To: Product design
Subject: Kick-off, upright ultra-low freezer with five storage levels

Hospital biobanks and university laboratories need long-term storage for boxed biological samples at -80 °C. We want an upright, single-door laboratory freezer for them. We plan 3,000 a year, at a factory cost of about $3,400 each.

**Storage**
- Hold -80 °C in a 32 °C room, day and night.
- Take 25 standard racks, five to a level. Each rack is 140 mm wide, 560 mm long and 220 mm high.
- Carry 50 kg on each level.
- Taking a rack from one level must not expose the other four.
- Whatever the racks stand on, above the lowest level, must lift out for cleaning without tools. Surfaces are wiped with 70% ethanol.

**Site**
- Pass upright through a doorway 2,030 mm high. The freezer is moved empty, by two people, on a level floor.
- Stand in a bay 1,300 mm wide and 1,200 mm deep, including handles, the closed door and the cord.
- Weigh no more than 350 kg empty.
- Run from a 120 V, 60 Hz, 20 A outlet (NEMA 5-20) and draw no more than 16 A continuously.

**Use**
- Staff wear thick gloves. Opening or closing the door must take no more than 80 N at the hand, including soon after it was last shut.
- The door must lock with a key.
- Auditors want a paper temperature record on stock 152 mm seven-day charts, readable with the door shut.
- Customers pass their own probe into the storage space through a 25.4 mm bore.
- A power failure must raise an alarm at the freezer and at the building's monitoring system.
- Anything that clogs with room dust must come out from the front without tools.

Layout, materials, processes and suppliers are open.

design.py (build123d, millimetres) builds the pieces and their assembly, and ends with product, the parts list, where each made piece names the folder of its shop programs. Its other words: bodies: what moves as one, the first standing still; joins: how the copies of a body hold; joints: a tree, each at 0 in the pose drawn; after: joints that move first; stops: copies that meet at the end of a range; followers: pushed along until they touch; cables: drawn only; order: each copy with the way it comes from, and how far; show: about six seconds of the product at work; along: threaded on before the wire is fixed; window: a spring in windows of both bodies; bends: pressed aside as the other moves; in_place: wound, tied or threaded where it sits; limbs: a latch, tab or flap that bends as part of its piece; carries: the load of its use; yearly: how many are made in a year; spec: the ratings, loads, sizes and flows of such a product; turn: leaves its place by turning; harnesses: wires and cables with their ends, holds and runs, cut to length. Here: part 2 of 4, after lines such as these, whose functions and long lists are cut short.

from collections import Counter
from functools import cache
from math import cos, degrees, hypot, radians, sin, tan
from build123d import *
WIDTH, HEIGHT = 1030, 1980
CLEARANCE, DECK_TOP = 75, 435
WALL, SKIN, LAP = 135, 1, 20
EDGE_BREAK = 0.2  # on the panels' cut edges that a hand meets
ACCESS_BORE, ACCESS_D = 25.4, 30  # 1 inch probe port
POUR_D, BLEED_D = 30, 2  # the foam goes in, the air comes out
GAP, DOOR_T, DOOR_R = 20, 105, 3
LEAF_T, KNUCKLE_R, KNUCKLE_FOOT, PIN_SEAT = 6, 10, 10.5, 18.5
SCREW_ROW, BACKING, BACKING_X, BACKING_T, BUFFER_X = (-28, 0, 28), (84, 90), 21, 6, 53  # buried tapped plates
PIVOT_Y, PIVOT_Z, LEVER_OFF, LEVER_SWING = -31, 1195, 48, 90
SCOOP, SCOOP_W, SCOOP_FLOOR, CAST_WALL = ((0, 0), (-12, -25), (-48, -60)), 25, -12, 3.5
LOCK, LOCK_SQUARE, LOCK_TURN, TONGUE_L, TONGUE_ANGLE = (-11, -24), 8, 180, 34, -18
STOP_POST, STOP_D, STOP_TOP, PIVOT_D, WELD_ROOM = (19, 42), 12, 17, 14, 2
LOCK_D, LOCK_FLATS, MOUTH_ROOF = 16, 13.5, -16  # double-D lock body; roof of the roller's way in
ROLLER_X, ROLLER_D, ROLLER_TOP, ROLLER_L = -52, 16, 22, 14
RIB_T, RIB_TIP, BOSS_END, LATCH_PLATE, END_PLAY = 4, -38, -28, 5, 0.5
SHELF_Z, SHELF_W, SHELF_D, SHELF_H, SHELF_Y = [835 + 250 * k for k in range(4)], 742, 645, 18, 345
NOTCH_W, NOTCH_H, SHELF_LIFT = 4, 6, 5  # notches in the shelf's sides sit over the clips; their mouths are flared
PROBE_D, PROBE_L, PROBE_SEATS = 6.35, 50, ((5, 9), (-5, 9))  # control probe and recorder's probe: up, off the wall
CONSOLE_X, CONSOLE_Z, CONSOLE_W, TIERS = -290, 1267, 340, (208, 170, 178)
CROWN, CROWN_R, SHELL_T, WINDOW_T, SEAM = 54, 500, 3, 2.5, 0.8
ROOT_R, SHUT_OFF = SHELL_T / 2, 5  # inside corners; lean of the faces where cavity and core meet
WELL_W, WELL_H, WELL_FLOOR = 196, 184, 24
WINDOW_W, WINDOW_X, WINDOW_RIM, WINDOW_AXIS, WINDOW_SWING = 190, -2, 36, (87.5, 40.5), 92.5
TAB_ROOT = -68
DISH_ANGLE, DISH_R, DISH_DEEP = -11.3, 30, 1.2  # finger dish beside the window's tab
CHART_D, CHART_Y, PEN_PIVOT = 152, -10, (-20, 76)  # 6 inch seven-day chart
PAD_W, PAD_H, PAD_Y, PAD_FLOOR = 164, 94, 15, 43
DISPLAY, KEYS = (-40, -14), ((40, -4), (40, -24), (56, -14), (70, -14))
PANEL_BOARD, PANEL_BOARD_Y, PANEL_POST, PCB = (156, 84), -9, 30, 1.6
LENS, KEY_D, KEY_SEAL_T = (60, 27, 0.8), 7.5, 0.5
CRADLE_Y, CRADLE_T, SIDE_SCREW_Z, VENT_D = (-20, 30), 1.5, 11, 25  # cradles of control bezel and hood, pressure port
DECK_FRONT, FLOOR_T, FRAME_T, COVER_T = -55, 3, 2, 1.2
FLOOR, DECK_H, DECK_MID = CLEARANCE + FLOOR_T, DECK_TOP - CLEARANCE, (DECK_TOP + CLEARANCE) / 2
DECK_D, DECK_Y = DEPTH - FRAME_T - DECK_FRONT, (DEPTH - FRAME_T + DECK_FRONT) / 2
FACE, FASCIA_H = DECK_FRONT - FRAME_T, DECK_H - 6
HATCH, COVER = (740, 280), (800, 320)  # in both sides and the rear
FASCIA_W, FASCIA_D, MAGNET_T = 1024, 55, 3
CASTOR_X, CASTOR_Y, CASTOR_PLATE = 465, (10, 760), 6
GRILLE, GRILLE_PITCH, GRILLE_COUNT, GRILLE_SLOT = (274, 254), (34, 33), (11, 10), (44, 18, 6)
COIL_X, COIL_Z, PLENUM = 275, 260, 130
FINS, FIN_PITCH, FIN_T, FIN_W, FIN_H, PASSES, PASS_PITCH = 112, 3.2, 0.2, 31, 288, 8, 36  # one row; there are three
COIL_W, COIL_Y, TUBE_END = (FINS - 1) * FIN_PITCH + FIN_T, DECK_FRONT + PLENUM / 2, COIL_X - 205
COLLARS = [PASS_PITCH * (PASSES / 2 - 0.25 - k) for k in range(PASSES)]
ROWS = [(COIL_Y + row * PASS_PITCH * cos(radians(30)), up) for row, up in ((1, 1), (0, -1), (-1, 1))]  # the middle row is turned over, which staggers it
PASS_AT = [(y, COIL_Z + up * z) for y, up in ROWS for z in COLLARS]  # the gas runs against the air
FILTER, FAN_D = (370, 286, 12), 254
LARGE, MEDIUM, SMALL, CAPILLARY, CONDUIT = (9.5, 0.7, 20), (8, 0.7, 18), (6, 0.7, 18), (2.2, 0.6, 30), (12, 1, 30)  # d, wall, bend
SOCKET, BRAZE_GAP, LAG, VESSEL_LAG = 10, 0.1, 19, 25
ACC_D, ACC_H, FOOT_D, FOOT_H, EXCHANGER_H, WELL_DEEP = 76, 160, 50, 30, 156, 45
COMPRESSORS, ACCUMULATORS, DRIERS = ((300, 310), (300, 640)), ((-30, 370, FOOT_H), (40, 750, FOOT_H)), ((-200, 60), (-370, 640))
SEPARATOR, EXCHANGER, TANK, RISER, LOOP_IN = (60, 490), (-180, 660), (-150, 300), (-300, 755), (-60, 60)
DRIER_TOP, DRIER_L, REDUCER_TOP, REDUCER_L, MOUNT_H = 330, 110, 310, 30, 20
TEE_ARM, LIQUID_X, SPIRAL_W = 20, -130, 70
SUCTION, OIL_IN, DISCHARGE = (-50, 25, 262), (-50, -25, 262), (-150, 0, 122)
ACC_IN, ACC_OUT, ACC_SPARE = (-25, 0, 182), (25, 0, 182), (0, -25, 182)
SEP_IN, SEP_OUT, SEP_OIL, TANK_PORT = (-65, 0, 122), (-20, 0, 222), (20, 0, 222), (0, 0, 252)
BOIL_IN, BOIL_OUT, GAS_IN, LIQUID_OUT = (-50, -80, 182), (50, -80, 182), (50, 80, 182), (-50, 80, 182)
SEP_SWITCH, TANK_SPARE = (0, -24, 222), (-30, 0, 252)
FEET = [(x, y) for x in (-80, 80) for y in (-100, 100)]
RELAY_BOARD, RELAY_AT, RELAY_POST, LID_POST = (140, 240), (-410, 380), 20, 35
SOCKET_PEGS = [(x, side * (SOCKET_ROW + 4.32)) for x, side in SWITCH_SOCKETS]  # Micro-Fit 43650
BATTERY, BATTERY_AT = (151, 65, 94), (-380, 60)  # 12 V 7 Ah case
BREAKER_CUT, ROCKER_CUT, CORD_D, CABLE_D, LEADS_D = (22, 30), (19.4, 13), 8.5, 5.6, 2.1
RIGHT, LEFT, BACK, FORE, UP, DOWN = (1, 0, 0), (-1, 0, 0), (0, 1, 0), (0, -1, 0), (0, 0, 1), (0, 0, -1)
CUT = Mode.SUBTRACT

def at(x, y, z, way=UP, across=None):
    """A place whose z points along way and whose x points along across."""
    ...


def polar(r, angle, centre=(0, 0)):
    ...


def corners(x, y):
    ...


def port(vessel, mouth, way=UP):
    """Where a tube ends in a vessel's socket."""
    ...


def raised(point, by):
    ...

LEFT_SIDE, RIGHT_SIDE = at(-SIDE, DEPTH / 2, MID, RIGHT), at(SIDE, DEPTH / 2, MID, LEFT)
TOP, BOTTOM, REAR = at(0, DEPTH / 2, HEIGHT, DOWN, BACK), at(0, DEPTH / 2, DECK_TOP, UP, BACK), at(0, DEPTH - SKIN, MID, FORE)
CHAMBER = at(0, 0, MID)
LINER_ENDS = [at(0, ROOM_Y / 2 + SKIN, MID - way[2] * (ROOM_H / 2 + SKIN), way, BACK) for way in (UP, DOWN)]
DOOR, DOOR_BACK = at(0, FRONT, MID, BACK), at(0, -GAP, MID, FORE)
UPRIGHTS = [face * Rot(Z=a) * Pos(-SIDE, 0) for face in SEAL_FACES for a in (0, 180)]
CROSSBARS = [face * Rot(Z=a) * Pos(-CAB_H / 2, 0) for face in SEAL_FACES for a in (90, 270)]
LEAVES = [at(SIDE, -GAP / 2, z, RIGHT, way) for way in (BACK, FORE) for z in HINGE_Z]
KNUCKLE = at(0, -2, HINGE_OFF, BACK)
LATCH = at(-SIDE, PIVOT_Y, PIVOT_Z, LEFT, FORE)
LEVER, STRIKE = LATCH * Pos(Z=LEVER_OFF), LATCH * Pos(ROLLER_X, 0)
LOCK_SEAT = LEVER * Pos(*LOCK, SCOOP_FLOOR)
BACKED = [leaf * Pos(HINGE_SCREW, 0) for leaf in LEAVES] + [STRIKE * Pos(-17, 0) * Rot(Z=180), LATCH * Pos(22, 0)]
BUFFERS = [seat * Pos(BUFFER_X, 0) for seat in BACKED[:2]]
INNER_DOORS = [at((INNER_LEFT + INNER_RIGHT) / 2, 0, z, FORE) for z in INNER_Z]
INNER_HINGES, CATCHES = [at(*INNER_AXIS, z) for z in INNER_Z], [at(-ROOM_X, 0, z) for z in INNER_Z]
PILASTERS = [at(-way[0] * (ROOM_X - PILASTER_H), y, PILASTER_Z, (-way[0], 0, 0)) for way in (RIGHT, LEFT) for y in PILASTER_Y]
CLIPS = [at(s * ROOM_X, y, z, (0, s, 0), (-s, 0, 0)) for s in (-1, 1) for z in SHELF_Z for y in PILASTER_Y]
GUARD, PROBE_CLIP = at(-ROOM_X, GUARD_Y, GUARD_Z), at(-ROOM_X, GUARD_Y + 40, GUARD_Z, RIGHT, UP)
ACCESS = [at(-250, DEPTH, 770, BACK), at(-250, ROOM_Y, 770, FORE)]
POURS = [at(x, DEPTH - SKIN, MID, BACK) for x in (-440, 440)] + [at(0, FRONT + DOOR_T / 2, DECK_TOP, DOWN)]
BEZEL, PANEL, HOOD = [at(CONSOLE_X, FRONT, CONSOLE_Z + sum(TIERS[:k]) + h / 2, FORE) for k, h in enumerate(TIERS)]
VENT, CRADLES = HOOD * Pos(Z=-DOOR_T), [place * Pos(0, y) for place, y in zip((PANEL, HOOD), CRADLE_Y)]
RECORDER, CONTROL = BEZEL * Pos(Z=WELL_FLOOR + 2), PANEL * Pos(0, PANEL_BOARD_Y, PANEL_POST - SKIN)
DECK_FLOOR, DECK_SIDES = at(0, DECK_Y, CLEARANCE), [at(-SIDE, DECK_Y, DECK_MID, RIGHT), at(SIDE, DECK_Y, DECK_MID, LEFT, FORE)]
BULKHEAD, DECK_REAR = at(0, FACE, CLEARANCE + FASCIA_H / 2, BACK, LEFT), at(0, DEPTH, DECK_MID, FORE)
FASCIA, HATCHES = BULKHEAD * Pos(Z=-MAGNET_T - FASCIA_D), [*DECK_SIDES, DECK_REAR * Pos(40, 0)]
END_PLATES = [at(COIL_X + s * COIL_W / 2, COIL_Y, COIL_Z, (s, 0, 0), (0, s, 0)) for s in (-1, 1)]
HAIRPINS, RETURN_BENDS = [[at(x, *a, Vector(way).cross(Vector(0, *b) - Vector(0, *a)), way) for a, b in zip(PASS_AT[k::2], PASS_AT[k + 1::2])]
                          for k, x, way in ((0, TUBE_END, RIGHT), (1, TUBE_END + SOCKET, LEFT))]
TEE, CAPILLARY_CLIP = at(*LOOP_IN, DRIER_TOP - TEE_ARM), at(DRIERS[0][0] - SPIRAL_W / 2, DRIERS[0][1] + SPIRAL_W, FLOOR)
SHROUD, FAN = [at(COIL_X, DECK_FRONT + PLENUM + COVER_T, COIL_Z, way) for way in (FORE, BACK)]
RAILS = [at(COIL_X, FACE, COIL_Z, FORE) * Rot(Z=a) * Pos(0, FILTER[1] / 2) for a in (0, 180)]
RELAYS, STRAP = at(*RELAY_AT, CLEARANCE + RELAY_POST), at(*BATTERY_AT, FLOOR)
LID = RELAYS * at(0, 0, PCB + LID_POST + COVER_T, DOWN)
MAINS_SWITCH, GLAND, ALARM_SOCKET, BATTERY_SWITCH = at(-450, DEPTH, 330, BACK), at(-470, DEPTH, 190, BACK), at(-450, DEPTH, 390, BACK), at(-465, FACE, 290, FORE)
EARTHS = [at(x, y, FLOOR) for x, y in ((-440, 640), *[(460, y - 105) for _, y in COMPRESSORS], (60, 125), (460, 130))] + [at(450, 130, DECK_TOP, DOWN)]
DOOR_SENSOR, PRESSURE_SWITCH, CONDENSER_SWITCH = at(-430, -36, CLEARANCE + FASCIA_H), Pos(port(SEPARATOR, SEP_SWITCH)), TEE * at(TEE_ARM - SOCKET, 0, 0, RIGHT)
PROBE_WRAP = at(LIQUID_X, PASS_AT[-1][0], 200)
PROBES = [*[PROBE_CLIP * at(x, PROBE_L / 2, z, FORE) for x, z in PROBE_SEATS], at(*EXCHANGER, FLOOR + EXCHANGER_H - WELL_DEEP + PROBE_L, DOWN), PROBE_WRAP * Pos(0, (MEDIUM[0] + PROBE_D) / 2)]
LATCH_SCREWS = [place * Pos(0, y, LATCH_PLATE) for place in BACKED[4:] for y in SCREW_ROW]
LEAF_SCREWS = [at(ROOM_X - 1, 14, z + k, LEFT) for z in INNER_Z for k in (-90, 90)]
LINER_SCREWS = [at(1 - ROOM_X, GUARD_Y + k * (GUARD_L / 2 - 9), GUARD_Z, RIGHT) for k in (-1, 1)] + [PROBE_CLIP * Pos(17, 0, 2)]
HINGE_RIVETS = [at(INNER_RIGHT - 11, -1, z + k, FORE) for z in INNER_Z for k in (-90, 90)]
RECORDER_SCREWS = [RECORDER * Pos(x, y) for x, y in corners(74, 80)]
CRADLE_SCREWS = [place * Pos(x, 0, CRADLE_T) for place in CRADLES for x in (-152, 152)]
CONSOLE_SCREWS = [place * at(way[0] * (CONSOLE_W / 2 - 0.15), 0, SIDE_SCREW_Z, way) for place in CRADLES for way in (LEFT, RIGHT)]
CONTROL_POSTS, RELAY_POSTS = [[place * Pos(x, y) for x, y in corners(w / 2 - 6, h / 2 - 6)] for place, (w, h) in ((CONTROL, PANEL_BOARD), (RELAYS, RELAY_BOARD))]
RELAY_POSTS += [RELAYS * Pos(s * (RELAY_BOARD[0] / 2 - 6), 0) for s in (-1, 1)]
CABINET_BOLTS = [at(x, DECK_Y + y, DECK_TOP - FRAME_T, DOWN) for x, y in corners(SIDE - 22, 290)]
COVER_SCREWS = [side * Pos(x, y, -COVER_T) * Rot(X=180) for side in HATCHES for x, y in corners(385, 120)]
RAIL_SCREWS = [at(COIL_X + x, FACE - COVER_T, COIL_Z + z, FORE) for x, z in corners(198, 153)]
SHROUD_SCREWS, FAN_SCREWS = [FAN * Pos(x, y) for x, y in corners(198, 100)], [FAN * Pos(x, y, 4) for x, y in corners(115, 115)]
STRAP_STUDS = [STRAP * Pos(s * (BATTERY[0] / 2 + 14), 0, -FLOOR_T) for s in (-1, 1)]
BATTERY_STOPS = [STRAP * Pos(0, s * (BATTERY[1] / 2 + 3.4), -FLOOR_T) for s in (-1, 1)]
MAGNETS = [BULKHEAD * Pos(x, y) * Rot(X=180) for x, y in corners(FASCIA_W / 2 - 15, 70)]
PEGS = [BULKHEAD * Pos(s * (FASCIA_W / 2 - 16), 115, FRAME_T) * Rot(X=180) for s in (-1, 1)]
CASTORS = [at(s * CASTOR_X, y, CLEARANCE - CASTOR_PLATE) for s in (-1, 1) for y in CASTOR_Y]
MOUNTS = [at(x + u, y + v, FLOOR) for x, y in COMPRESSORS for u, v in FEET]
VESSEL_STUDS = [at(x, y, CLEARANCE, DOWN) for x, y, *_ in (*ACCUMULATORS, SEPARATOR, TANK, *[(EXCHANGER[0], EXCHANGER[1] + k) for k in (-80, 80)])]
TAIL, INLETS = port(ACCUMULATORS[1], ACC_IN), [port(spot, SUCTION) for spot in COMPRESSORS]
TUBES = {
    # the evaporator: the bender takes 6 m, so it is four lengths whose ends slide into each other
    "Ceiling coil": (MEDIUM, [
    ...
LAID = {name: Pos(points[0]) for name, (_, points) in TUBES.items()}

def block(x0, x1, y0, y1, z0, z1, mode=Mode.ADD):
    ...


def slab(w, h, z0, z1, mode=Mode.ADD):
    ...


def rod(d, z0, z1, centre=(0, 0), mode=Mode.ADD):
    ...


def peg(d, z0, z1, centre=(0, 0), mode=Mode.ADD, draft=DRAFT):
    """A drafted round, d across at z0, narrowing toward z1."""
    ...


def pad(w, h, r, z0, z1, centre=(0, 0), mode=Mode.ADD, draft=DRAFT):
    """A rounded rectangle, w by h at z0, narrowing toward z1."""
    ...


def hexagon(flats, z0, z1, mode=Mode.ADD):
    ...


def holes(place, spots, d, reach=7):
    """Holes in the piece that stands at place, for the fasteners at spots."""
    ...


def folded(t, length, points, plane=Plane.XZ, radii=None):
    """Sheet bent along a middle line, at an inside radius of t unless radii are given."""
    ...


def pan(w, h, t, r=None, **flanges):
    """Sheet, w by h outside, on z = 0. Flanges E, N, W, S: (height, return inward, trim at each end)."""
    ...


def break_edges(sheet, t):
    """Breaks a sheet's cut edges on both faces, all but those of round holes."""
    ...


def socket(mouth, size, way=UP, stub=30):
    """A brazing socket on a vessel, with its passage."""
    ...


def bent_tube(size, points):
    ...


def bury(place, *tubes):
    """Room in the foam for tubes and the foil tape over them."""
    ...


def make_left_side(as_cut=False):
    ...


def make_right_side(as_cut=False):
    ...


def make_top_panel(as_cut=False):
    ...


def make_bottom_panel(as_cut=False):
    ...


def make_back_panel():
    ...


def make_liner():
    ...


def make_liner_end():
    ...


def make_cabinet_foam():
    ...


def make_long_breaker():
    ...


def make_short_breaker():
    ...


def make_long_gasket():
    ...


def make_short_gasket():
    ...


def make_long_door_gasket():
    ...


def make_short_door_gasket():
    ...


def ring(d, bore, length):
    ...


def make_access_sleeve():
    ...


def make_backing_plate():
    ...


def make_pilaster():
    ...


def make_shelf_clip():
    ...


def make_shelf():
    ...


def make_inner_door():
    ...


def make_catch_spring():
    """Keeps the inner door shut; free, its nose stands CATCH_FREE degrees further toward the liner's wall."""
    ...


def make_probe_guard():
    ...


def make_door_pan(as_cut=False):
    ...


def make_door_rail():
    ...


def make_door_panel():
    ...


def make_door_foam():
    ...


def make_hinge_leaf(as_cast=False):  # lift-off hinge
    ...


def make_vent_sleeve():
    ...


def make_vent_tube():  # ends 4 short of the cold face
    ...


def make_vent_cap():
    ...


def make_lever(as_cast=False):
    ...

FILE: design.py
def latch_plate(place, screws, size, centre, seats):
    with BuildPart() as p:
        pad(*size, 10, 0, LATCH_PLATE, centre, draft=0)
        with Locations([place.inverse() * screw for screw in screws]):
            CounterSinkHole(3.3, 6.75, counter_sink_angle=90)
        for d, seat in seats:
            rod(d, 0, LATCH_PLATE, seat, CUT)
    return p.part


def make_pivot_plate():
    return latch_plate(LATCH, LATCH_SCREWS[3:], (62, 90), (2, 6), [(PIVOT_D, (0, 0)), (10, STOP_POST)])


def make_strike_plate():
    return latch_plate(STRIKE, LATCH_SCREWS[:3], (42, 76), (-7, 0), [(10, (0, 0))])


def post(spigot, collar, shoulder, top):
    """Welded into its plate from behind; the journal's end is tapped M6."""
    with BuildPart() as p:
        rod(spigot - 0.06, WELD_ROOM, top)
        chamfer(p.edges().filter_by(GeomType.CIRCLE), 0.5)
        rod(collar, LATCH_PLATE, shoulder)
        rod(6, top - 11, top, mode=CUT)
        rod(5, top - 14, top, mode=CUT)
    return p.part


def make_pivot_post():
    return post(PIVOT_D, 22, LEVER_OFF + BOSS_END - 1, LEVER_OFF + SCOOP_FLOOR + END_PLAY)


def make_strike_post():
    return post(10, 14, ROLLER_TOP - ROLLER_L, ROLLER_TOP + END_PLAY)


def make_stop_post():
    with BuildPart() as p:
        rod(9.94, WELD_ROOM, LATCH_PLATE)
        chamfer(p.edges().sort_by(Axis.Z)[0], 0.5)
        rod(STOP_D, LATCH_PLATE, STOP_TOP)
    return p.part


def make_roller():
    return ring(ROLLER_D, 10.1, ROLLER_L)


def make_lock_tongue():  # locked, its end stands in the roller's way out
    with BuildPart() as p:
        with BuildSketch():
            with Locations(Rot(Z=TONGUE_ANGLE) * Pos(16, 0)):
                RectangleRounded(50, 17, 4)
            Circle(TONGUE_L, mode=Mode.INTERSECT)
            Rectangle(LOCK_SQUARE + 0.2, LOCK_SQUARE + 0.2, mode=CUT)
        extrude(amount=3)
    return p.part


# Console
def crown(inset=0):
    with Locations((0, 0, CROWN - CROWN_R)):
        Cylinder(CROWN_R - inset, 2 * TIERS[0], rotation=(90, 0, 0), mode=Mode.INTERSECT)


def ceiling(room):
    return room.faces().filter_by(GeomType.CYLINDER).sort_by(SortBy.AREA)[-1]


def crowned(w, h, r, z0, centre=(0, 0), inset=0, recess=None):
    """A body under the console's crown; with an inset, the room inside it, which keeps clear of the recess and has round corners."""
    with BuildPart() as p:
        pad(w - 2 * inset, h - 2 * inset, max(r - inset, 2.5), z0, CROWN + 1, centre, draft=1)
        crown(inset)
        if recess:
            rw, rh, rr, floor, y, back_r = recess
            pad(rw + 2 * inset, rh + 2 * inset, rr + inset, floor - inset, CROWN + 1, (0, y), CUT, -1)
            fillet(p.faces().filter_by(Plane.XY).sort_by(Axis.Z)[-1].edges(), back_r if inset else ROOT_R)
        if inset:
            fillet(ceiling(p).outer_wire().edges(), inset / 2)
        if inset and recess:
            fillet(ceiling(p).inner_wires().edges(), inset / 3)  # more would sink the face round the recess
    return p.part


def tier(height, recess=None):
    add(crowned(CONSOLE_W, height - SEAM, 3, 0, recess=recess))
    add(crowned(CONSOLE_W, height - SEAM, 3, 0, inset=SHELL_T, recess=recess), mode=CUT)


def wire_notch(y):
    with BuildPart() as p:
        pad(20, 20, 4, 0, 16, (0, y), draft=SHUT_OFF)
        fillet(p.edges().group_by(Axis.Z)[-1], ROOT_R)
    return p.part


def barb_slot():
    with BuildPart() as p:
        pad(12, 9, 2, WELL_FLOOR - SHELL_T, WINDOW_RIM + 2.2, (-WELL_W / 2 - 4, 0), draft=3)
    return p.part


def make_recorder_bezel(as_moulded=False):
    with BuildPart() as p:
        tier(TIERS[0], (WELL_W, WELL_H, 8, WELL_FLOOR, 0, ROOT_R + SHELL_T))
        pad(132, 142, 5, WELL_FLOOR - SHELL_T, WELL_FLOOR, mode=CUT, draft=3)
        for screw in RECORDER_SCREWS:
            spot = tuple((BEZEL.inverse() * screw).position)[:2]
            peg(9.5, WELL_FLOOR - 1, 0, spot, draft=1)
            fillet(p.edges(Select.LAST).filter_by(GeomType.CIRCLE).sort_by(Axis.Z)[-1], ROOT_R / 2)
            peg(5, 0, WELL_FLOOR, spot, CUT, 1)
        for y in (-62, 62):
            pad(8, 2.6, 0.8, WELL_FLOOR - 1, WINDOW_RIM, (2.5 - WELL_W / 2, y))  # the window shuts on these ribs
        add(barb_slot(), mode=CUT)
        with Locations(Pos(Z=CROWN - CROWN_R) * Rot(Y=DISH_ANGLE) * Pos(Z=CROWN_R + DISH_R - DISH_DEEP)):
            Sphere(DISH_R, rotation=(90, 0, 0), mode=CUT)
        add(wire_notch(TIERS[0] / 2), mode=CUT)
        if not as_moulded:
            with Locations(at(WINDOW_AXIS[0], 0, WINDOW_AXIS[1], BACK)):
                Cylinder(1.55, TIERS[0], mode=CUT)
    return p.part


def make_control_bezel(as_moulded=False):
    with BuildPart() as p:
        tier(TIERS[1], (PAD_W, PAD_H, 3, PAD_FLOOR, PAD_Y, ROOT_R))
        pad(54, 21, 1, PAD_FLOOR - SHELL_T, PAD_FLOOR, DISPLAY, CUT, 3)
        pad(LENS[0] + 0.6, LENS[1] + 0.6, 2, PAD_FLOOR - LENS[2], PAD_FLOOR, DISPLAY, CUT, -3)
        for key in KEYS:
            peg(KEY_D + 2, PAD_FLOOR - SHELL_T, PAD_FLOOR, key, CUT, 3)
        add([wire_notch(s * TIERS[1] / 2) for s in (-1, 1)], mode=CUT)
        if not as_moulded:
            holes(PANEL, CONSOLE_SCREWS[:2], 4.5)
    return p.part


def make_hood(as_moulded=False):
    with BuildPart() as p:
        tier(TIERS[2])
        add(wire_notch(-TIERS[2] / 2), mode=CUT)
        if not as_moulded:
            holes(HOOD, CONSOLE_SCREWS[2:], 4.5)
    return p.part


def make_console_cradle():
    x = CONSOLE_W / 2 - SHELL_T - 0.4 - CRADLE_T / 2
    with BuildPart() as p:
        folded(CRADLE_T, 24, [(-x, SIDE_SCREW_Z + 6), (-x, CRADLE_T / 2), (x, CRADLE_T / 2), (x, SIDE_SCREW_Z + 6)])
        holes(CRADLES[0], CRADLE_SCREWS[:2], 4.5)
        holes(CRADLES[0], CONSOLE_SCREWS[:2], 2.8)
    return p.part


def make_window(as_moulded=False):
    left = WINDOW_X - WINDOW_W / 2
    with BuildPart() as p:
        add(crowned(WINDOW_W, WELL_H - 1, 8, WINDOW_RIM, (WINDOW_X, 0)))
        pad(3, 18, 0.6, WINDOW_RIM, CROWN - 6, (left + 0.6, 0), draft=1)  # finger tab
        for z in (-3, 3.8):  # its barb
            peg(4.2, WINDOW_RIM, WINDOW_RIM + z, (left + 0.3, 0), draft=15)
        for y in (-10.5, 10.5):  # slits make it a spring
            pad(36, 2.2, 0.8, CROWN, WINDOW_RIM, (TAB_ROOT - 16, y), CUT, 1)
        for x, y in [(left + 8 + 3 * i, 3 * j) for i in range(4) for j in (-1, 0, 1)]:
            face = CROWN - x * x / (2 * CROWN_R)
            peg(1.8, face - 0.5, face + 0.5, (x, y), draft=15)
        add(crowned(WINDOW_W, WELL_H - 1, 8, WINDOW_RIM, (WINDOW_X, 0), WINDOW_T), mode=CUT)
        if not as_moulded:
            with Locations(at(WINDOW_AXIS[0], 0, WINDOW_AXIS[1], BACK)):
                Cylinder(1.6, TIERS[0], mode=CUT)
    return p.part


def make_keypad_film():
    with BuildPart() as p:
        pad(PAD_W - 2 * ROOT_R, PAD_H - 2 * ROOT_R, 2, 0, 0.5, (0, PAD_Y), draft=0)
        pad(52, 18, 1, 0, 0.5, DISPLAY, CUT, 0)
        for key in KEYS:
            rod(KEY_D + 1.5, 0, 0.5, key, CUT)
    return p.part


def make_display_lens():  # the film's adhesive seals its margin
    with BuildPart() as p:
        pad(*LENS[:2], 2, 0, LENS[2], DISPLAY, draft=0)
    return p.part


def make_key_seal():  # a diaphragm behind the bezel that grips each key
    with BuildPart() as p:
        pad(52, 38, 2, 0, KEY_SEAL_T, (KEYS[2][0] - 1, KEYS[2][1]), draft=0)
        for key in KEYS:
            rod(KEY_D - 0.2, 0, KEY_SEAL_T, key, CUT)
    return p.part


def board(size, place, posts, pegs=()):
    with BuildPart() as p:
        slab(*size, 0, PCB)
        holes(place, posts, 3.2)
        for spot in pegs:
            rod(3, 0, PCB, spot, CUT)
    return p.part


def make_control_board():
    return board(PANEL_BOARD, CONTROL, CONTROL_POSTS)


def make_relay_board():
    return board(RELAY_BOARD, RELAYS, RELAY_POSTS, SOCKET_PEGS)


def make_board_lid():  # keeps drips, dust and hands off the relay board; cables pass under its skirts
    with BuildPart() as p:
        pan(RELAY_BOARD[0] + 20, RELAY_BOARD[1] + 20, COVER_T, W=(50, 0, 0), **dict.fromkeys("NES", (20, 0, 0)))
        holes(LID, RELAY_POSTS[:4], 4, 2 * LID_POST)
    return p.part


# Deck
def make_deck_floor(as_cut=False):
    with BuildPart() as p:
        pan(WIDTH - 2 * FRAME_T, DECK_D, FLOOR_T, E=(25, 0, 0), W=(25, 0, 0), N=(25, 0, 20), S=(25, 0, 20))
        for spots, d in ((CASTORS, 13), (MOUNTS, 7), (BATTERY_STOPS + STRAP_STUDS, 6), (VESSEL_STUDS, 9), (RELAY_POSTS, 4.2), (EARTHS[:-1], 4)):
            holes(DECK_FLOOR, spots, d, RELAY_POST + 1)
        if not as_cut:
            break_edges(p, FLOOR_T)
    return p.part


def make_castor_plate():
    with BuildPart() as p:
        pad(76, 100, 6, 0, CASTOR_PLATE, draft=0)
        rod(13, 0, CASTOR_PLATE, mode=CUT)
    return p.part


def make_deck_side(as_cut=False):
    with BuildPart() as p:
        pan(DECK_D, DECK_H, FRAME_T, N=(35, 0, -DECK_FRONT), E=(24, 0, 6), W=(24, 0, 6))
        slab(*HATCH, 0, FRAME_T, CUT)
        holes(DECK_SIDES[0], CABINET_BOLTS[:2], 8)
        holes(DECK_SIDES[0], COVER_SCREWS[:4], 3.3)
        if not as_cut:
            break_edges(p, FRAME_T)
    return p.part


def make_bulkhead(as_cut=False):
    with BuildPart() as p:
        pan(WIDTH - 2 * FRAME_T, FASCIA_H, FRAME_T, N=(-FACE, 0, 0))
        with Locations(BULKHEAD.inverse() * at(COIL_X, FACE, COIL_Z, BACK)):
            slab(FILTER[0] - 20, FILTER[1] - 16, 0, FRAME_T, CUT)
        holes(BULKHEAD, RAIL_SCREWS, 5)
        holes(BULKHEAD, PEGS, 6)
        holes(BULKHEAD, [DOOR_SENSOR], 12.4)
        with Locations(BULKHEAD.inverse() * BATTERY_SWITCH):
            slab(*ROCKER_CUT, -FRAME_T, 0, CUT)
        if not as_cut:
            break_edges(p, FRAME_T)
    return p.part


def make_deck_rear(as_cut=False):
    with BuildPart() as p:
        slab(WIDTH - 2 * FRAME_T, DECK_H - 2, 0, FRAME_T)
        with Locations(DECK_REAR.inverse() * HATCHES[2]):
            slab(*HATCH, 0, FRAME_T, CUT)
        holes(DECK_REAR, COVER_SCREWS[8:], 3.3)
        holes(DECK_REAR, [GLAND, ALARM_SOCKET], 16.5)
        with Locations(DECK_REAR.inverse() * MAINS_SWITCH):
            slab(*BREAKER_CUT, -FRAME_T, 0, CUT)
        if not as_cut:
            break_edges(p, FRAME_T)
    return p.part


def cover(vents, as_cut):
    with BuildPart() as p:
        slab(*COVER, 0, COVER_T)
        with BuildSketch(), GridLocations(20, 60, *vents):
            SlotOverall(50, 8, rotation=90)
        extrude(amount=COVER_T, mode=CUT)
        holes(HATCHES[0], COVER_SCREWS[:4], 5.5)
        if not as_cut:
            chamfer(p.faces().filter_by(Plane.XY).edges(), EDGE_BREAK)
    return p.part


def make_side_cover(as_cut=False):
    return cover((16, 3), as_cut)


def make_rear_cover(as_cut=False):
    return cover((36, 4), as_cut)


def make_grille_panel(as_cut=False):
    length, width, r = GRILLE_SLOT
    with BuildPart() as slot:
        pad(length, width, r, 0, -COVER_T, draft=0)
        if not as_cut:
            pad(length + 2 * EDGE_BREAK, width + 2 * EDGE_BREAK, r + EDGE_BREAK, 0, -EDGE_BREAK, draft=45)
    with BuildPart() as p:
        pan(FASCIA_W, FASCIA_H, COVER_T, N=(FASCIA_D + 2, 0, 0), S=(FASCIA_D + 2, 0, 0), E=(FASCIA_D, 27, 0), W=(FASCIA_D, 27, 0))
        holes(FASCIA, [Pos(Z=-0.5) * place for place in PEGS], 7, 10)
        if not as_cut:
            break_edges(p, COVER_T)
        with Locations(FASCIA.inverse() * at(GRILLE[0], FASCIA.position.Y, GRILLE[1], FORE)), GridLocations(*GRILLE_PITCH, *GRILLE_COUNT):
            add(slot.part, rotation=(0, 0, 45), mode=CUT)
    return p.part


def make_filter_rail(as_cut=False):
    t = COVER_T
    with BuildPart() as p:
        folded(t, 412, [(17, t / 2), (t / 2, t / 2), (t / 2, FILTER[2] + t / 2), (-10, FILTER[2] + t / 2)], Plane.YZ)
        holes(RAILS[0], RAIL_SCREWS, 5)
        if not as_cut:
            break_edges(p, COVER_T)
    return p.part


def make_battery_strap():
    t, x = COVER_T, BATTERY[0] / 2
    half = [(x + 22, t / 2), (x + 0.8, t / 2), (x + 0.8, BATTERY[2] + t / 2)]
    with BuildPart() as p:
        folded(t, 25, half + [(-u, v) for u, v in half[::-1]])
        holes(STRAP, STRAP_STUDS, 7.5)
    return p.part


# Refrigeration
def make_condenser_fins():
    with BuildPart() as p:
        with Locations([(0, 0, k * FIN_PITCH + FIN_T / 2) for k in range(FINS)]):
            Box(FIN_W, FIN_H, FIN_T)
        with Locations([(0, y) for y in COLLARS]):
            rod(LARGE[0] + 2 * FIN_T, 0, COIL_W)
            rod(LARGE[0], 0, COIL_W, mode=CUT)
    return p.part


def make_end_plate():
    with BuildPart() as p:
        pan(PLENUM, 320, COVER_T, E=(28, 0, 0), W=(28, 0, 0))
        holes(END_PLATES[0], [at(COIL_X - COIL_W / 2, *spot, LEFT) for spot in PASS_AT], LARGE[0])
        for place in END_PLATES:  # one plate serves both ends
            holes(place, RAIL_SCREWS + SHROUD_SCREWS, 3.3)
    return p.part


def make_fan_shroud():
    with BuildPart() as p:
        pan(416, FIN_H + 6, COVER_T, N=(PLENUM, 0, 31), S=(PLENUM, 0, 31))
        rod(FAN_D - 8, 0, COVER_T, mode=CUT)
        holes(SHROUD, SHROUD_SCREWS, 5.5)
        holes(SHROUD, FAN_SCREWS, 3.3)
    return p.part


def u_tube(size, leg):
    with BuildPart() as p:
        with BuildLine() as path:
            Line((0, 0), (leg, 0))
            JernArc((leg, 0), (1, 0), PASS_PITCH / 2, 180)
            Line((leg, PASS_PITCH), (0, PASS_PITCH))
        with BuildSketch(Plane.YZ):
            Circle(size[0] / 2)
            Circle(size[0] / 2 - size[1], mode=CUT)
        sweep(path=path.wire())
    return p.part


HAIRPIN_LEG, RETURN_LEG = 400, 20


def make_hairpin():
    return u_tube(LARGE, HAIRPIN_LEG)


def make_return_bend():
    return u_tube(MEDIUM, RETURN_LEG)


def make_vessel_foot():  # keeps the cold accumulator off the deck
    return ring(FOOT_D, FOOT_D - 8, FOOT_H)


def make_ceiling_coil():
    return bent_tube(*TUBES["Ceiling coil"])


def make_wall_coil():
    return bent_tube(*TUBES["Wall coil"])


def make_middle_coil():
    return bent_tube(*TUBES["Middle coil"])


def make_bottom_coil():
    return bent_tube(*TUBES["Bottom coil"])


def make_frame_loop():
    return bent_tube(*TUBES["Frame loop"])


def make_first_discharge():
    return bent_tube(*TUBES["First discharge"])


def make_first_liquid_line():
    return bent_tube(*TUBES["First liquid line"])


def make_first_capillary():
    return bent_tube(*TUBES["First capillary"])


def make_first_return():
    return bent_tube(*TUBES["First return"])


def make_first_suction():
    return bent_tube(*TUBES["First suction"])


def make_second_discharge():
    return bent_tube(*TUBES["Second discharge"])


def make_second_gas_line():
    return bent_tube(*TUBES["Second gas line"])


def make_second_liquid_line():
    return bent_tube(*TUBES["Second liquid line"])


def make_second_capillary():
    return bent_tube(*TUBES["Second capillary"])


def make_second_suction():
    return bent_tube(*TUBES["Second suction"])


def make_oil_return():
    return bent_tube(*TUBES["Oil return"])


def make_tank_line():
    return bent_tube(*TUBES["Tank line"])


def make_cabinet_conduit():
    return bent_tube(*TUBES["Cabinet conduit"])


def make_door_conduit():
    return bent_tube(*TUBES["Door conduit"])


def make_probe_conduit():
    return bent_tube(*TUBES["Probe conduit"])


# Bought parts
def screw(d, length, head, high):
    with BuildPart() as p:
        rod(head, 0, high)
        fillet(p.edges().group_by(Axis.Z)[-1], 0.6 * high)
        rod(d, -length, 0)
        hexagon(0.6 * d, 0.4 * high, high, CUT)
    return p.part


def sunk_screw():
    with BuildPart() as p:
        peg(13.4, 0, -3.7, draft=45)
        rod(6, -12, 0)
        hexagon(4, -2.5, 0, CUT)
    return p.part


def bolt(length, d=6, flats=10, high=4):
    with BuildPart() as p:
        hexagon(flats, 0, high)
        rod(d, -length, 0)
    return p.part


def rivet(grip, d=3):
    with BuildPart() as p:
        with Locations((0, 0, -d / 3)):
            Sphere(0.93 * d)
        split(bisect_by=Plane.XY)
        mirror(about=Plane.XY.offset(-grip / 2))
        rod(d, -grip, 0)
    return p.part


def nut(d, flats, high, insert=0):
    with BuildPart() as p:
        hexagon(flats, 0, high)
        if insert:
            rod(0.9 * flats, high, insert)
        rod(d, 0, insert or high, mode=CUT)
    return p.part


def stepped(bore, *steps):
    """A round part; each step is (d, from, to)."""
    with BuildPart() as p:
        for step in steps:
            rod(*step)
        if bore:
            rod(bore, -200, 200, mode=CUT)
    return p.part


def brick(w, h, t):
    with BuildPart() as p:
        slab(w, h, 0, t)
    return p.part


def make_castor():
    with BuildPart() as p:
        rod(12, 0, 25)
        rod(50, -14, 0)
        with BuildSketch(Plane.YZ):
            Polygon((-22, -14), (10, -52), (30, -52), (30, -14), align=None)
        extrude(amount=28, both=True)
        block(-24, 24, -30, 40, -60, -18, CUT)
        with Locations(AXLE):
            rod(8, -28, 28)
    return p.part


def make_compressor():
    with BuildPart() as p:
        pad(240, 170, 80, MOUNT_H + 1, 240, draft=0)
        fillet(p.edges().group_by(Axis.Z)[-1], 45)
        pad(190, 230, 15, MOUNT_H, MOUNT_H + 3, draft=0)
        for foot in FEET:
            rod(7, 0, 30, foot, CUT)
        block(-45, 45, -125, -83, 90, 180)  # start gear and overload protector
        socket(SUCTION, LARGE, stub=26)
        socket(OIL_IN, SMALL, stub=26)
        socket(DISCHARGE, MEDIUM, LEFT, 34)
    return p.part


def vessel(d, height, *sockets, tapped=False):
    with BuildPart() as p:
        for inset, mode in ((0, Mode.ADD), (2, CUT)):
            with BuildPart(mode=mode) as can:
                rod(d - 2 * inset, inset, height - inset)
                fillet(can.edges().filter_by(GeomType.CIRCLE), 8 - inset)
        if tapped:
            rod(16, 0, 18)
            rod(8, 0, 15, mode=CUT)
        else:
            rod(8, -14, 0)
        for each in sockets:
            socket(*each, stub=25)
    return p.part


def make_exchanger():
    with BuildPart() as p:
        pad(180, 240, 8, 0, EXCHANGER_H, draft=0)
        rod(PROBE_D + 0.15, EXCHANGER_H - WELL_DEEP, EXCHANGER_H, mode=CUT)
        rod(LARGE[0] + 3, EXCHANGER_H, BOIL_IN[2], BOIL_IN[:2])
        for y in (-80, 80):
            rod(8, -14, 0, (0, y))
            block(-60, 60, y - 10, y + 10, 50, 152, CUT)
        for mouth, size in ((BOIL_IN, CAPILLARY), (BOIL_OUT, LARGE), (GAS_IN, LARGE), (LIQUID_OUT, LARGE)):
            socket(mouth, size)
    return p.part


def inline(d, length, size):
    """Copper body with a tube socket above and a capillary socket below."""
    with BuildPart() as p:
        rod(d, -length, 0)
        chamfer(p.edges().filter_by(GeomType.CIRCLE), d / 2 - 5.6)
        rod(size[0] + BRAZE_GAP, -SOCKET, 0, mode=CUT)
        rod(size[0] - 2 * size[1], SOCKET - length, 0, mode=CUT)
        rod(CAPILLARY[0] + BRAZE_GAP, -length, 0, mode=CUT)
    return p.part


def make_tee():
    with BuildPart() as p:
        Sphere(8)
        for size, way in ((MEDIUM, LEFT), (SMALL, RIGHT), (LARGE, UP)):
            socket(Vector(way) * TEE_ARM, size, way, TEE_ARM)
        Sphere(6, mode=CUT)
    return p.part


def make_capillary_clip():
    with BuildPart() as p:
        slab(25, 25, 0, 2)
        slab(8, 8, 2, 100)
        slab(8, CAPILLARY[0], 72, 100, CUT)
    return p.part


def lagging(name):
    """Slit pipe insulation on a line, from socket to socket."""
    (d, _, radius), (start, *between, finish) = TUBES[name]
    return Pos(Z=SOCKET) * bent_tube((d + 2 * LAG, LAG - 0.1, radius), [raised(start, SOCKET), *between, raised(finish, SOCKET)])


def make_vessel_lagging():
    """Foam sheet, glued vapour-tight round the accumulator, its foot and its stubs."""
    with BuildPart() as p:
        rod(ACC_D + 2 * VESSEL_LAG, -FOOT_H, ACC_IN[2])
        rod(ACC_D + 0.2, 0, ACC_H, mode=CUT)
        rod(FOOT_D + 0.2, -FOOT_H, 0, mode=CUT)
        for (x, y, z), size in ((ACC_IN, LARGE), (ACC_OUT, LARGE), (ACC_SPARE, SMALL)):
            rod(size[0] + 3.2, ACC_H, z, (x, y), CUT)
    return p.part


def make_probe_wrap():
    """Foam tape that binds the condenser's probe to the liquid line."""
    with BuildPart() as p:
        rod(26, 0, PROBE_L, (0, PROBE_D / 2))
        rod(MEDIUM[0] + 0.1, 0, PROBE_L, mode=CUT)
        holes(PROBE_WRAP, PROBES[3:], PROBE_D + 0.1, PROBE_L)
    return p.part


def make_probe_clip():
    with BuildPart() as p:
        block(-9, 23, -5, 5, 0, 2)
        with Locations([(x, 0) for x, _ in PROBE_SEATS]):  # a pair of springy jaws for each probe
            slab(PROBE_D + 2.4, 10, 0, 12)
            slab(PROBE_D - 0.8, 10, 2, 12, CUT)
        holes(PROBE_CLIP, PROBES[:2], PROBE_D - 0.05, PROBE_L)
        holes(PROBE_CLIP, LINER_SCREWS[2:], 4)
    return p.part


def bung(bore, squeeze):
    """Slit, so that it closes round the cable once that is drawn in; it is squeezed in the conduit's mouth."""
    return stepped(bore, (CONDUIT[0] - 2 * CONDUIT[1] + 2 * squeeze, -7, SKIN), (15, SKIN, SKIN + 1.5))


def make_lock():
    with BuildPart() as p:
        rod(LOCK_D, -14, 0)
        slab(LOCK_FLATS, LOCK_D + 1, -14, 0, Mode.INTERSECT)
        rod(19, 0, 5)
        rod(12, -14, 5, mode=CUT)
    return p.part


def make_feed_lagging():
    """Foam tape round the second drier, its capillary and the riser."""
    x, y = DRIERS[1]
    with BuildPart() as p:
        pad(96, 96, 43, 137, 188, (x + SPIRAL_W / 2, y + SPIRAL_W / 2), draft=0)
        block(RISER[0] - 12, RISER[0] + 12, y, RISER[1], 137, 188)
        for spot, d, top, length, end in ((DRIERS[1], 24, DRIER_TOP, DRIER_L, DRIER_TOP), (RISER, 12, REDUCER_TOP, REDUCER_L, DECK_TOP)):
            rod(d + 2 * LAG, 137, end, spot)
            rod(d + 0.2, top - length, end, spot, CUT)
        bury(Pos(), TUBES["Second capillary"])
    return p.part


def make_fan():
    with BuildPart() as p:
        pad(260, 260, 12, 0, 4, draft=0)
        rod(FAN_D, 0, 75)
        rod(FAN_D - 8, 0, 75, mode=CUT)
        for d in range(FAN_D - 20, 90, -16):  # finger guard
            rod(d, 72, 74)
            rod(d - 4, 72, 74, mode=CUT)
        slab(FAN_D - 4, 10, 69, 75)
        slab(10, FAN_D - 4, 69, 75)
        rod(90, 50, 75)
        rod(12, 12, 50)
        block(-150, -FAN_D / 2 + 2, -20, 20, 40, 75)
        holes(FAN, FAN_SCREWS, 5.5)
    return p.part


def make_fan_rotor():
    with BuildPart() as p:
        rod(90, 10, 49)
        with PolarLocations(80, 5), Locations((0, 0, 30)):
            Box(76, 64, 2, rotation=(30, 0, 0))
        rod(12.1, 11.8, 49, mode=CUT)
    return p.part


def make_fixed_leaf():
    with BuildPart() as p:
        block(2, 3, 3.3, 26, -110, 110)
        rod(3, -110, 110)
        for s in (-1, 1):
            rod(6, s * 55, s * 110)
            block(2, 3, 0, 4, s * 55, s * 110)
        holes(INNER_HINGES[0], LEAF_SCREWS[:2], 4.5)
    return p.part


def make_moving_leaf():
    with BuildPart() as p:
        block(-24, -3.3, 2, 3, -110, 110)
        block(-4, 0, 2, 3, -54.9, 54.9)
        rod(6, -54.9, 54.9)
        rod(3.1, -55, 55, mode=CUT)
        holes(INNER_HINGES[0], HINGE_RIVETS[:2], 3.1)
    return p.part


def make_lock_core():
    with BuildPart() as p:
        rod(11.9, -14.2, 5)
        slab(LOCK_SQUARE, LOCK_SQUARE, -17, -14.2)
        slab(1.5, 7, -4, 5, CUT)
        rod(5, -17, -7, mode=CUT)
    return p.part


def make_recorder():
    with BuildPart() as p:
        pad(166, 178, 4, -2, 0, draft=0)
        pad(128, 138, 5, -24, -2, draft=0)
        for angle in (143, 158, 203):  # setting buttons
            rod(4, 0, 8, polar(CHART_D / 2 + 3, angle, (0, CHART_Y)))
        with Locations((0, CHART_Y)), PolarLocations(CHART_D / 2 + 1.8, 3, 180, 270):  # chart guides
            slab(2, 40, 0, 2.6)
        rod(3, 0, 3, polar(CHART_D / 2 + 2.5, 220, (0, CHART_Y)))  # time index
        with Locations((0, 78)):  # screw of the movement
            add(screw(3, 1, 5.6, 2))
        rod(3, 0, 6, CHAIN_POST)
        for seat in ((0, CHART_Y), PEN_PIVOT):
            rod(4.1, -1.5, 0, seat, CUT)
        holes(RECORDER, RECORDER_SCREWS, 4.2)
    return p.part


def make_pen_arm():
    with BuildPart() as p:
        rod(4, -1.5, 7)
        block(-5, 5, -70, 5, 7, 7.6)
    return p.part


def make_pen():
    with BuildPart() as p:
        pad(10, 46, 4.5, 7.6, 10.6, (0, -66), draft=0)
        peg(5, 7.6, 1.3, (0, -84), draft=18)
    return p.part


def make_battery():
    with BuildPart() as p:
        slab(*BATTERY[:2], 0, BATTERY[2])
        for y in (-20, 20):
            block(-59, -58, y - 2.4, y + 2.4, BATTERY[2], BATTERY[2] + 5)
            block(-66, -58, y - 2.4, y + 2.4, BATTERY[2] + 4.6, BATTERY[2] + 5.4)
    return p.part


def rocker(w, h, deep, blade, tabs):
    """A snap-in rocker switch for a cut-out of w by h."""
    with BuildPart() as p:
        slab(w + 4, h + 4, 0, 3)
        slab(w - 0.4, h - 0.4, -deep, 0)
        pad(w - 4, h - 4, 2, 3, 8, draft=15)
        pad(10, h + 1.4, 2, -FRAME_T, -10, draft=5)
        for x, y in tabs:
            block(x - blade / 2, x + blade / 2, y - 0.4, y + 0.4, -deep - 8, -deep)
    return p.part


def make_plug():  # NEMA 5-20P
    with BuildPart() as p:
        peg(32, 30, 0, draft=12)
        rod(32, 30, 45)
        block(-7.1, -5.6, -7, -0.6, 45, 62)
        block(3.2, 9.6, -4.6, -3.1, 45, 62)
        rod(4.8, 45, 66, (0, 8))
    return p.part


def make_lid_spacer():
    with BuildPart() as p:
        hexagon(5.5, 0, LID_POST)
        rod(3, -6, 0)
        rod(3, LID_POST - 8, LID_POST, mode=CUT)
    return p.part


def make_tie_mount():
    with BuildPart() as p:
        slab(20, 20, 0, 1.5)
        slab(10, 6, 1.5, 5)
        slab(6, 6, 1.5, 3.5, CUT)
    return p.part


AXLE, CHAIN_POST = at(0, 20, 25 + CASTOR_PLATE - CLEARANCE, RIGHT), (62, 54)
PLUG = at(-640, 380, 16, FORE)

if __name__ == "__main__":
    def many(piece, places):
        return [place * piece for place in places]

    def standing(*spots):
        return [Pos(Z=FLOOR) * Pos(*spot) for spot in spots]

    assembly = Compound(children=[
        DECK_FLOOR * make_deck_floor(),  # Deck floor-1
        *many(make_deck_side(), DECK_SIDES),  # Deck side
        BULKHEAD * make_bulkhead(),  # Bulkhead-1
        DECK_REAR * make_deck_rear(),  # Deck rear-1
        *many(make_side_cover(), [side * Pos(Z=-COVER_T) for side in DECK_SIDES]),  # Side cover
        HATCHES[2] * Pos(Z=-COVER_T) * make_rear_cover(),  # Rear cover-1
        FASCIA * make_grille_panel(),  # Grille panel-1
        *many(make_filter_rail(), RAILS),  # Filter rail

        at(COIL_X, FACE, COIL_Z - 1, FORE) * Pos(Z=0.5) * brick(FILTER[0], FILTER[1] - 2, FILTER[2] - 2),  # Filter-1
        *many(ring(15, 0, MAGNET_T), MAGNETS),  # Magnet
        *many(ring(6, 0, 12), PEGS + BATTERY_STOPS + STRAP_STUDS),  # Stud
        *many(make_castor_plate(), CASTORS),  # Castor plate
        *many(make_castor(), CASTORS),  # Castor
        *many(stepped(8.1, (50, -23.7, 23.7)), [place * AXLE for place in CASTORS]),  # Wheel
        *many(nut(12, 18, 10.8, 14.4), [place * Pos(Z=CASTOR_PLATE + FLOOR_T) for place in CASTORS]),  # Castor nut
        *many(make_condenser_fins(), [at(COIL_X - COIL_W / 2, y, COIL_Z, RIGHT, (0, up, 0)) for y, up in ROWS]),  # Condenser fins
        *many(make_end_plate(), END_PLATES),  # End plate
        *many(make_hairpin(), HAIRPINS),  # Hairpin
        *many(make_return_bend(), RETURN_BENDS),  # Return bend
        SHROUD * make_fan_shroud(),  # Fan shroud-1
        FAN * make_fan(),  # Fan-1
        FAN * make_fan_rotor(),  # Fan rotor-1
        *many(stepped(0, (6, -12, MOUNT_H + 12), (25, 0, MOUNT_H)), MOUNTS),  # Rubber mount
        *many(make_compressor(), standing(*COMPRESSORS)),  # Compressor
        *many(vessel(ACC_D, ACC_H, (ACC_IN, LARGE), (ACC_OUT, LARGE), (ACC_SPARE, SMALL), tapped=True), standing(*ACCUMULATORS)),  # Accumulator
        *many(make_vessel_foot(), standing(*[spot[:2] for spot in ACCUMULATORS])),  # Vessel foot
        *many(bolt(45, 8, 13, 5.3), VESSEL_STUDS[:2]),  # Foot bolt
        *many(vessel(86, 200, (SEP_IN, MEDIUM, LEFT), (SEP_OUT, LARGE), (SEP_OIL, SMALL), (SEP_SWITCH, SMALL)), standing(SEPARATOR)),  # Oil separator
        *many(vessel(110, 230, (TANK_PORT, (SMALL[0], 2.6)), (TANK_SPARE, SMALL)), standing(TANK)),  # Expansion tank
        *many(make_exchanger(), standing(EXCHANGER)),  # Exchanger
        *many(inline(24, DRIER_L, LARGE), [Pos(*spot, DRIER_TOP) for spot in DRIERS]),  # Drier
        Pos(*RISER, REDUCER_TOP) * inline(12, REDUCER_L, MEDIUM),  # Reducer-1
        *many(stepped(0, (6, 0, 40), (11, 40, 60)), [Pos(port(COMPRESSORS[0], OIL_IN)), Pos(port(ACCUMULATORS[0], ACC_SPARE)), Pos(port(TANK, TANK_SPARE))]),  # Charging stub
        PRESSURE_SWITCH * stepped(0, (6, 0, 40), (24, 40, 72)),  # Pressure switch-1
        CONDENSER_SWITCH * stepped(0, (6, 0, 40), (24, 40, 72)),  # Condenser switch-1
        TEE * make_tee(),  # Tee-1
        CAPILLARY_CLIP * make_capillary_clip(),  # Capillary clip-1
        *many(nut(8, 13, 6.8, 9.2), VESSEL_STUDS[2:]),  # Vessel nut
        LAID["Ceiling coil"] * make_ceiling_coil(),  # Ceiling coil-1
        LAID["Wall coil"] * make_wall_coil(),  # Wall coil-1
        LAID["Middle coil"] * make_middle_coil(),  # Middle coil-1
        LAID["Bottom coil"] * make_bottom_coil(),  # Bottom coil-1
        LAID["Frame loop"] * make_frame_loop(),  # Frame loop-1
        LAID["First discharge"] * make_first_discharge(),  # First discharge-1
        LAID["First liquid line"] * make_first_liquid_line(),  # First liquid line-1
        LAID["First capillary"] * make_first_capillary(),  # First capillary-1
        LAID["First return"] * make_first_return(),  # First return-1
        LAID["First suction"] * make_first_suction(),  # First suction-1
        LAID["Second discharge"] * make_second_discharge(),  # Second discharge-1
        LAID["Second gas line"] * make_second_gas_line(),  # Second gas line-1
        LAID["Second liquid line"] * make_second_liquid_line(),  # Second liquid line-1
        LAID["Second capillary"] * make_second_capillary(),  # Second capillary-1
        LAID["Second suction"] * make_second_suction(),  # Second suction-1
        LAID["Oil return"] * make_oil_return(),  # Oil return-1
        LAID["Tank line"] * make_tank_line(),  # Tank line-1
        LAID["First return"] * lagging("First return"),  # Return lagging-1
        LAID["First suction"] * lagging("First suction"),  # First lagging-1
        LAID["Second suction"] * lagging("Second suction"),  # Second lagging-1
        LAID["Second liquid line"] * lagging("Second liquid line"),  # Liquid lagging-1
        Pos(TAIL) * Pos(Z=SOCKET) * ring(LARGE[0] + 2 * LAG, LARGE[0] + 0.2, DECK_TOP - TAIL[2] - SOCKET),  # Tail lagging-1
        Pos() * make_feed_lagging(),  # Feed lagging-1
        *many(make_vessel_lagging(), standing(*ACCUMULATORS)),  # Vessel lagging
        *many(ring(LARGE[0] + 3 + 2 * LAG, LARGE[0] + 3.2, GAS_IN[2] - EXCHANGER_H), [Pos(*EXCHANGER, FLOOR) * Pos(x, y, EXCHANGER_H) for x, y in corners(*GAS_IN[:2])]),  # Stub lagging
        LAID["Cabinet conduit"] * make_cabinet_conduit(),  # Cabinet conduit-1
        LAID["Door conduit"] * make_door_conduit(),  # Door conduit-1
        LAID["Probe conduit"] * make_probe_conduit(),  # Probe conduit-1
        LEFT_SIDE * make_left_side(),  # Left side-1
        RIGHT_SIDE * make_right_side(),  # Right side-1
        TOP * make_top_panel(),  # Top panel-1
        BOTTOM * make_bottom_panel(),  # Bottom panel-1
        REAR * make_back_panel(),  # Back panel-1
        CHAMBER * make_liner(),  # Liner-1
        *many(make_liner_end(), LINER_ENDS),  # Liner end
        CHAMBER * make_cabinet_foam(),  # Cabinet foam-1
        *many(make_backing_plate(), [seat * Pos(Z=-SKIN - BACKING_T) for seat in BACKED]),  # Backing plate
        *many(make_long_breaker(), UPRIGHTS),  # Long breaker
        *many(make_short_breaker(), CROSSBARS),  # Short breaker
        *many(make_long_gasket(), UPRIGHTS[:2]),  # Long gasket
        *many(make_short_gasket(), CROSSBARS[:2]),  # Short gasket
        *many(make_long_door_gasket(), UPRIGHTS[2:]),  # Long door gasket
        *many(make_short_door_gasket(), CROSSBARS[2:]),  # Short door gasket
        ACCESS[0] * Pos(Z=-WALL) * make_access_sleeve(),  # Access sleeve-1
        *many(stepped(0, (ACCESS_BORE + 1, -15, 0), (ACCESS_D + 4, 0, 4)), ACCESS),  # Stopper
        *many(stepped(0, (POUR_D + 0.8, -3, -SKIN), (POUR_D - 0.2, -SKIN, 0), (POUR_D + 5, 0, 1)), POURS),  # Pour plug
        *many(make_pilaster(), PILASTERS),  # Pilaster
        *many(make_shelf_clip(), CLIPS),  # Shelf clip
        *many(make_shelf(), [at(0, SHELF_Y, z + SHELF_H - NOTCH_H, DOWN) for z in SHELF_Z]),  # Shelf
        *many(make_inner_door(), INNER_DOORS),  # Inner door
        *many(make_fixed_leaf(), INNER_HINGES),  # Fixed leaf
        *many(make_moving_leaf(), INNER_HINGES),  # Moving leaf
        *many(make_catch_spring(), CATCHES),  # Catch spring
        GUARD * make_probe_guard(),  # Probe guard-1
        *many(ring(PROBE_D, 0, PROBE_L), PROBES),  # Probe
        PROBE_CLIP * make_probe_clip(),  # Probe clip-1
        PROBE_WRAP * make_probe_wrap(),  # Probe wrap-1
        DOOR * make_door_pan(),  # Door pan-1
        *many(make_door_rail(), CROSSBARS[2:]),  # Door rail
        DOOR_BACK * make_door_panel(),  # Door panel-1
        DOOR * make_door_foam(),  # Door foam-1
        *many(make_hinge_leaf(), LEAVES),  # Hinge leaf
        *many(stepped(8.05, (12.05, -14, 0), (16, 0, 2)), [leaf * KNUCKLE for leaf in LEAVES]),  # Hinge bush
        *many(ring(8, 0, 40), [leaf * KNUCKLE * Pos(Z=-PIN_SEAT) for leaf in LEAVES[:2]]),  # Hinge pin
        *many(stepped(0, (6, -12, 0), (25, 0, 30)), BUFFERS),  # Door buffer
        DOOR_SENSOR * at(0, 0, DECK_H - FASCIA_H, DOWN) * ring(20, 0, 1.5),  # Door magnet-1
        VENT * make_vent_sleeve(),  # Vent sleeve-1
        VENT * Pos(Z=4) * make_vent_tube(),  # Vent tube-1
        VENT * Pos(Z=10) * ring(VENT_D - 4.1, 16.1, DOOR_T - 6),  # Vent heater-1
        VENT * Pos(Z=6) * ring(13.9, 0, 25),  # Vent wool-1
        VENT * Rot(X=180) * make_vent_cap(),  # Vent cap-1
        LEVER * make_lever(),  # Lever-1
        LATCH * make_pivot_plate(),  # Pivot plate-1
        LATCH * make_pivot_post(),  # Pivot post-1
        LATCH * Pos(STOP_POST) * make_stop_post(),  # Stop post-1
        LEVER * Pos(Z=BOSS_END) * stepped(PIVOT_D, (22, -1, 0), (PIVOT_D + 2.05, 0, 16)),  # Lever bush-1
        LEVER * Pos(Z=SCOOP_FLOOR + END_PLAY) * ring(20, 6.4, 1.6),  # Lever washer-1
        STRIKE * make_strike_plate(),  # Strike plate-1
        STRIKE * make_strike_post(),  # Strike post-1
        STRIKE * Pos(Z=ROLLER_TOP - ROLLER_L) * make_roller(),  # Roller-1
        STRIKE * Pos(Z=ROLLER_TOP + END_PLAY) * ring(12, 6.4, 1.6),  # Roller washer-1
        *many(bolt(10), [place * Pos(Z=END_PLAY + 1.6) for place in (LEVER * Pos(Z=SCOOP_FLOOR), STRIKE * Pos(Z=ROLLER_TOP))]),  # Post bolt
        LOCK_SEAT * make_lock(),  # Lock-1
        LOCK_SEAT * make_lock_core(),  # Lock core-1
        LOCK_SEAT * Pos(Z=-CAST_WALL - 3) * nut(LOCK_D, 19, 3),  # Lock nut-1
        LOCK_SEAT * Pos(Z=-17.2) * make_lock_tongue(),  # Lock tongue-1
        LOCK_SEAT * at(0, 0, -17.2, DOWN) * screw(5, 8, 9.5, 2.75),  # Lock screw-1
        BEZEL * make_recorder_bezel(),  # Recorder bezel-1
        PANEL * make_control_bezel(),  # Control bezel-1
        HOOD * make_hood(),  # Hood-1
        *many(make_console_cradle(), CRADLES),  # Console cradle
        BEZEL * make_window(),  # Window-1
        *many(ring(3, 0, 16), [BEZEL * at(WINDOW_AXIS[0], way[1] * (TIERS[0] / 2 - 17), WINDOW_AXIS[1], way) for way in (FORE, BACK)]),  # Window pin
        PANEL * Pos(Z=PAD_FLOOR) * make_keypad_film(),  # Keypad film-1
        PANEL * Pos(Z=PAD_FLOOR - LENS[2]) * make_display_lens(),  # Display lens-1
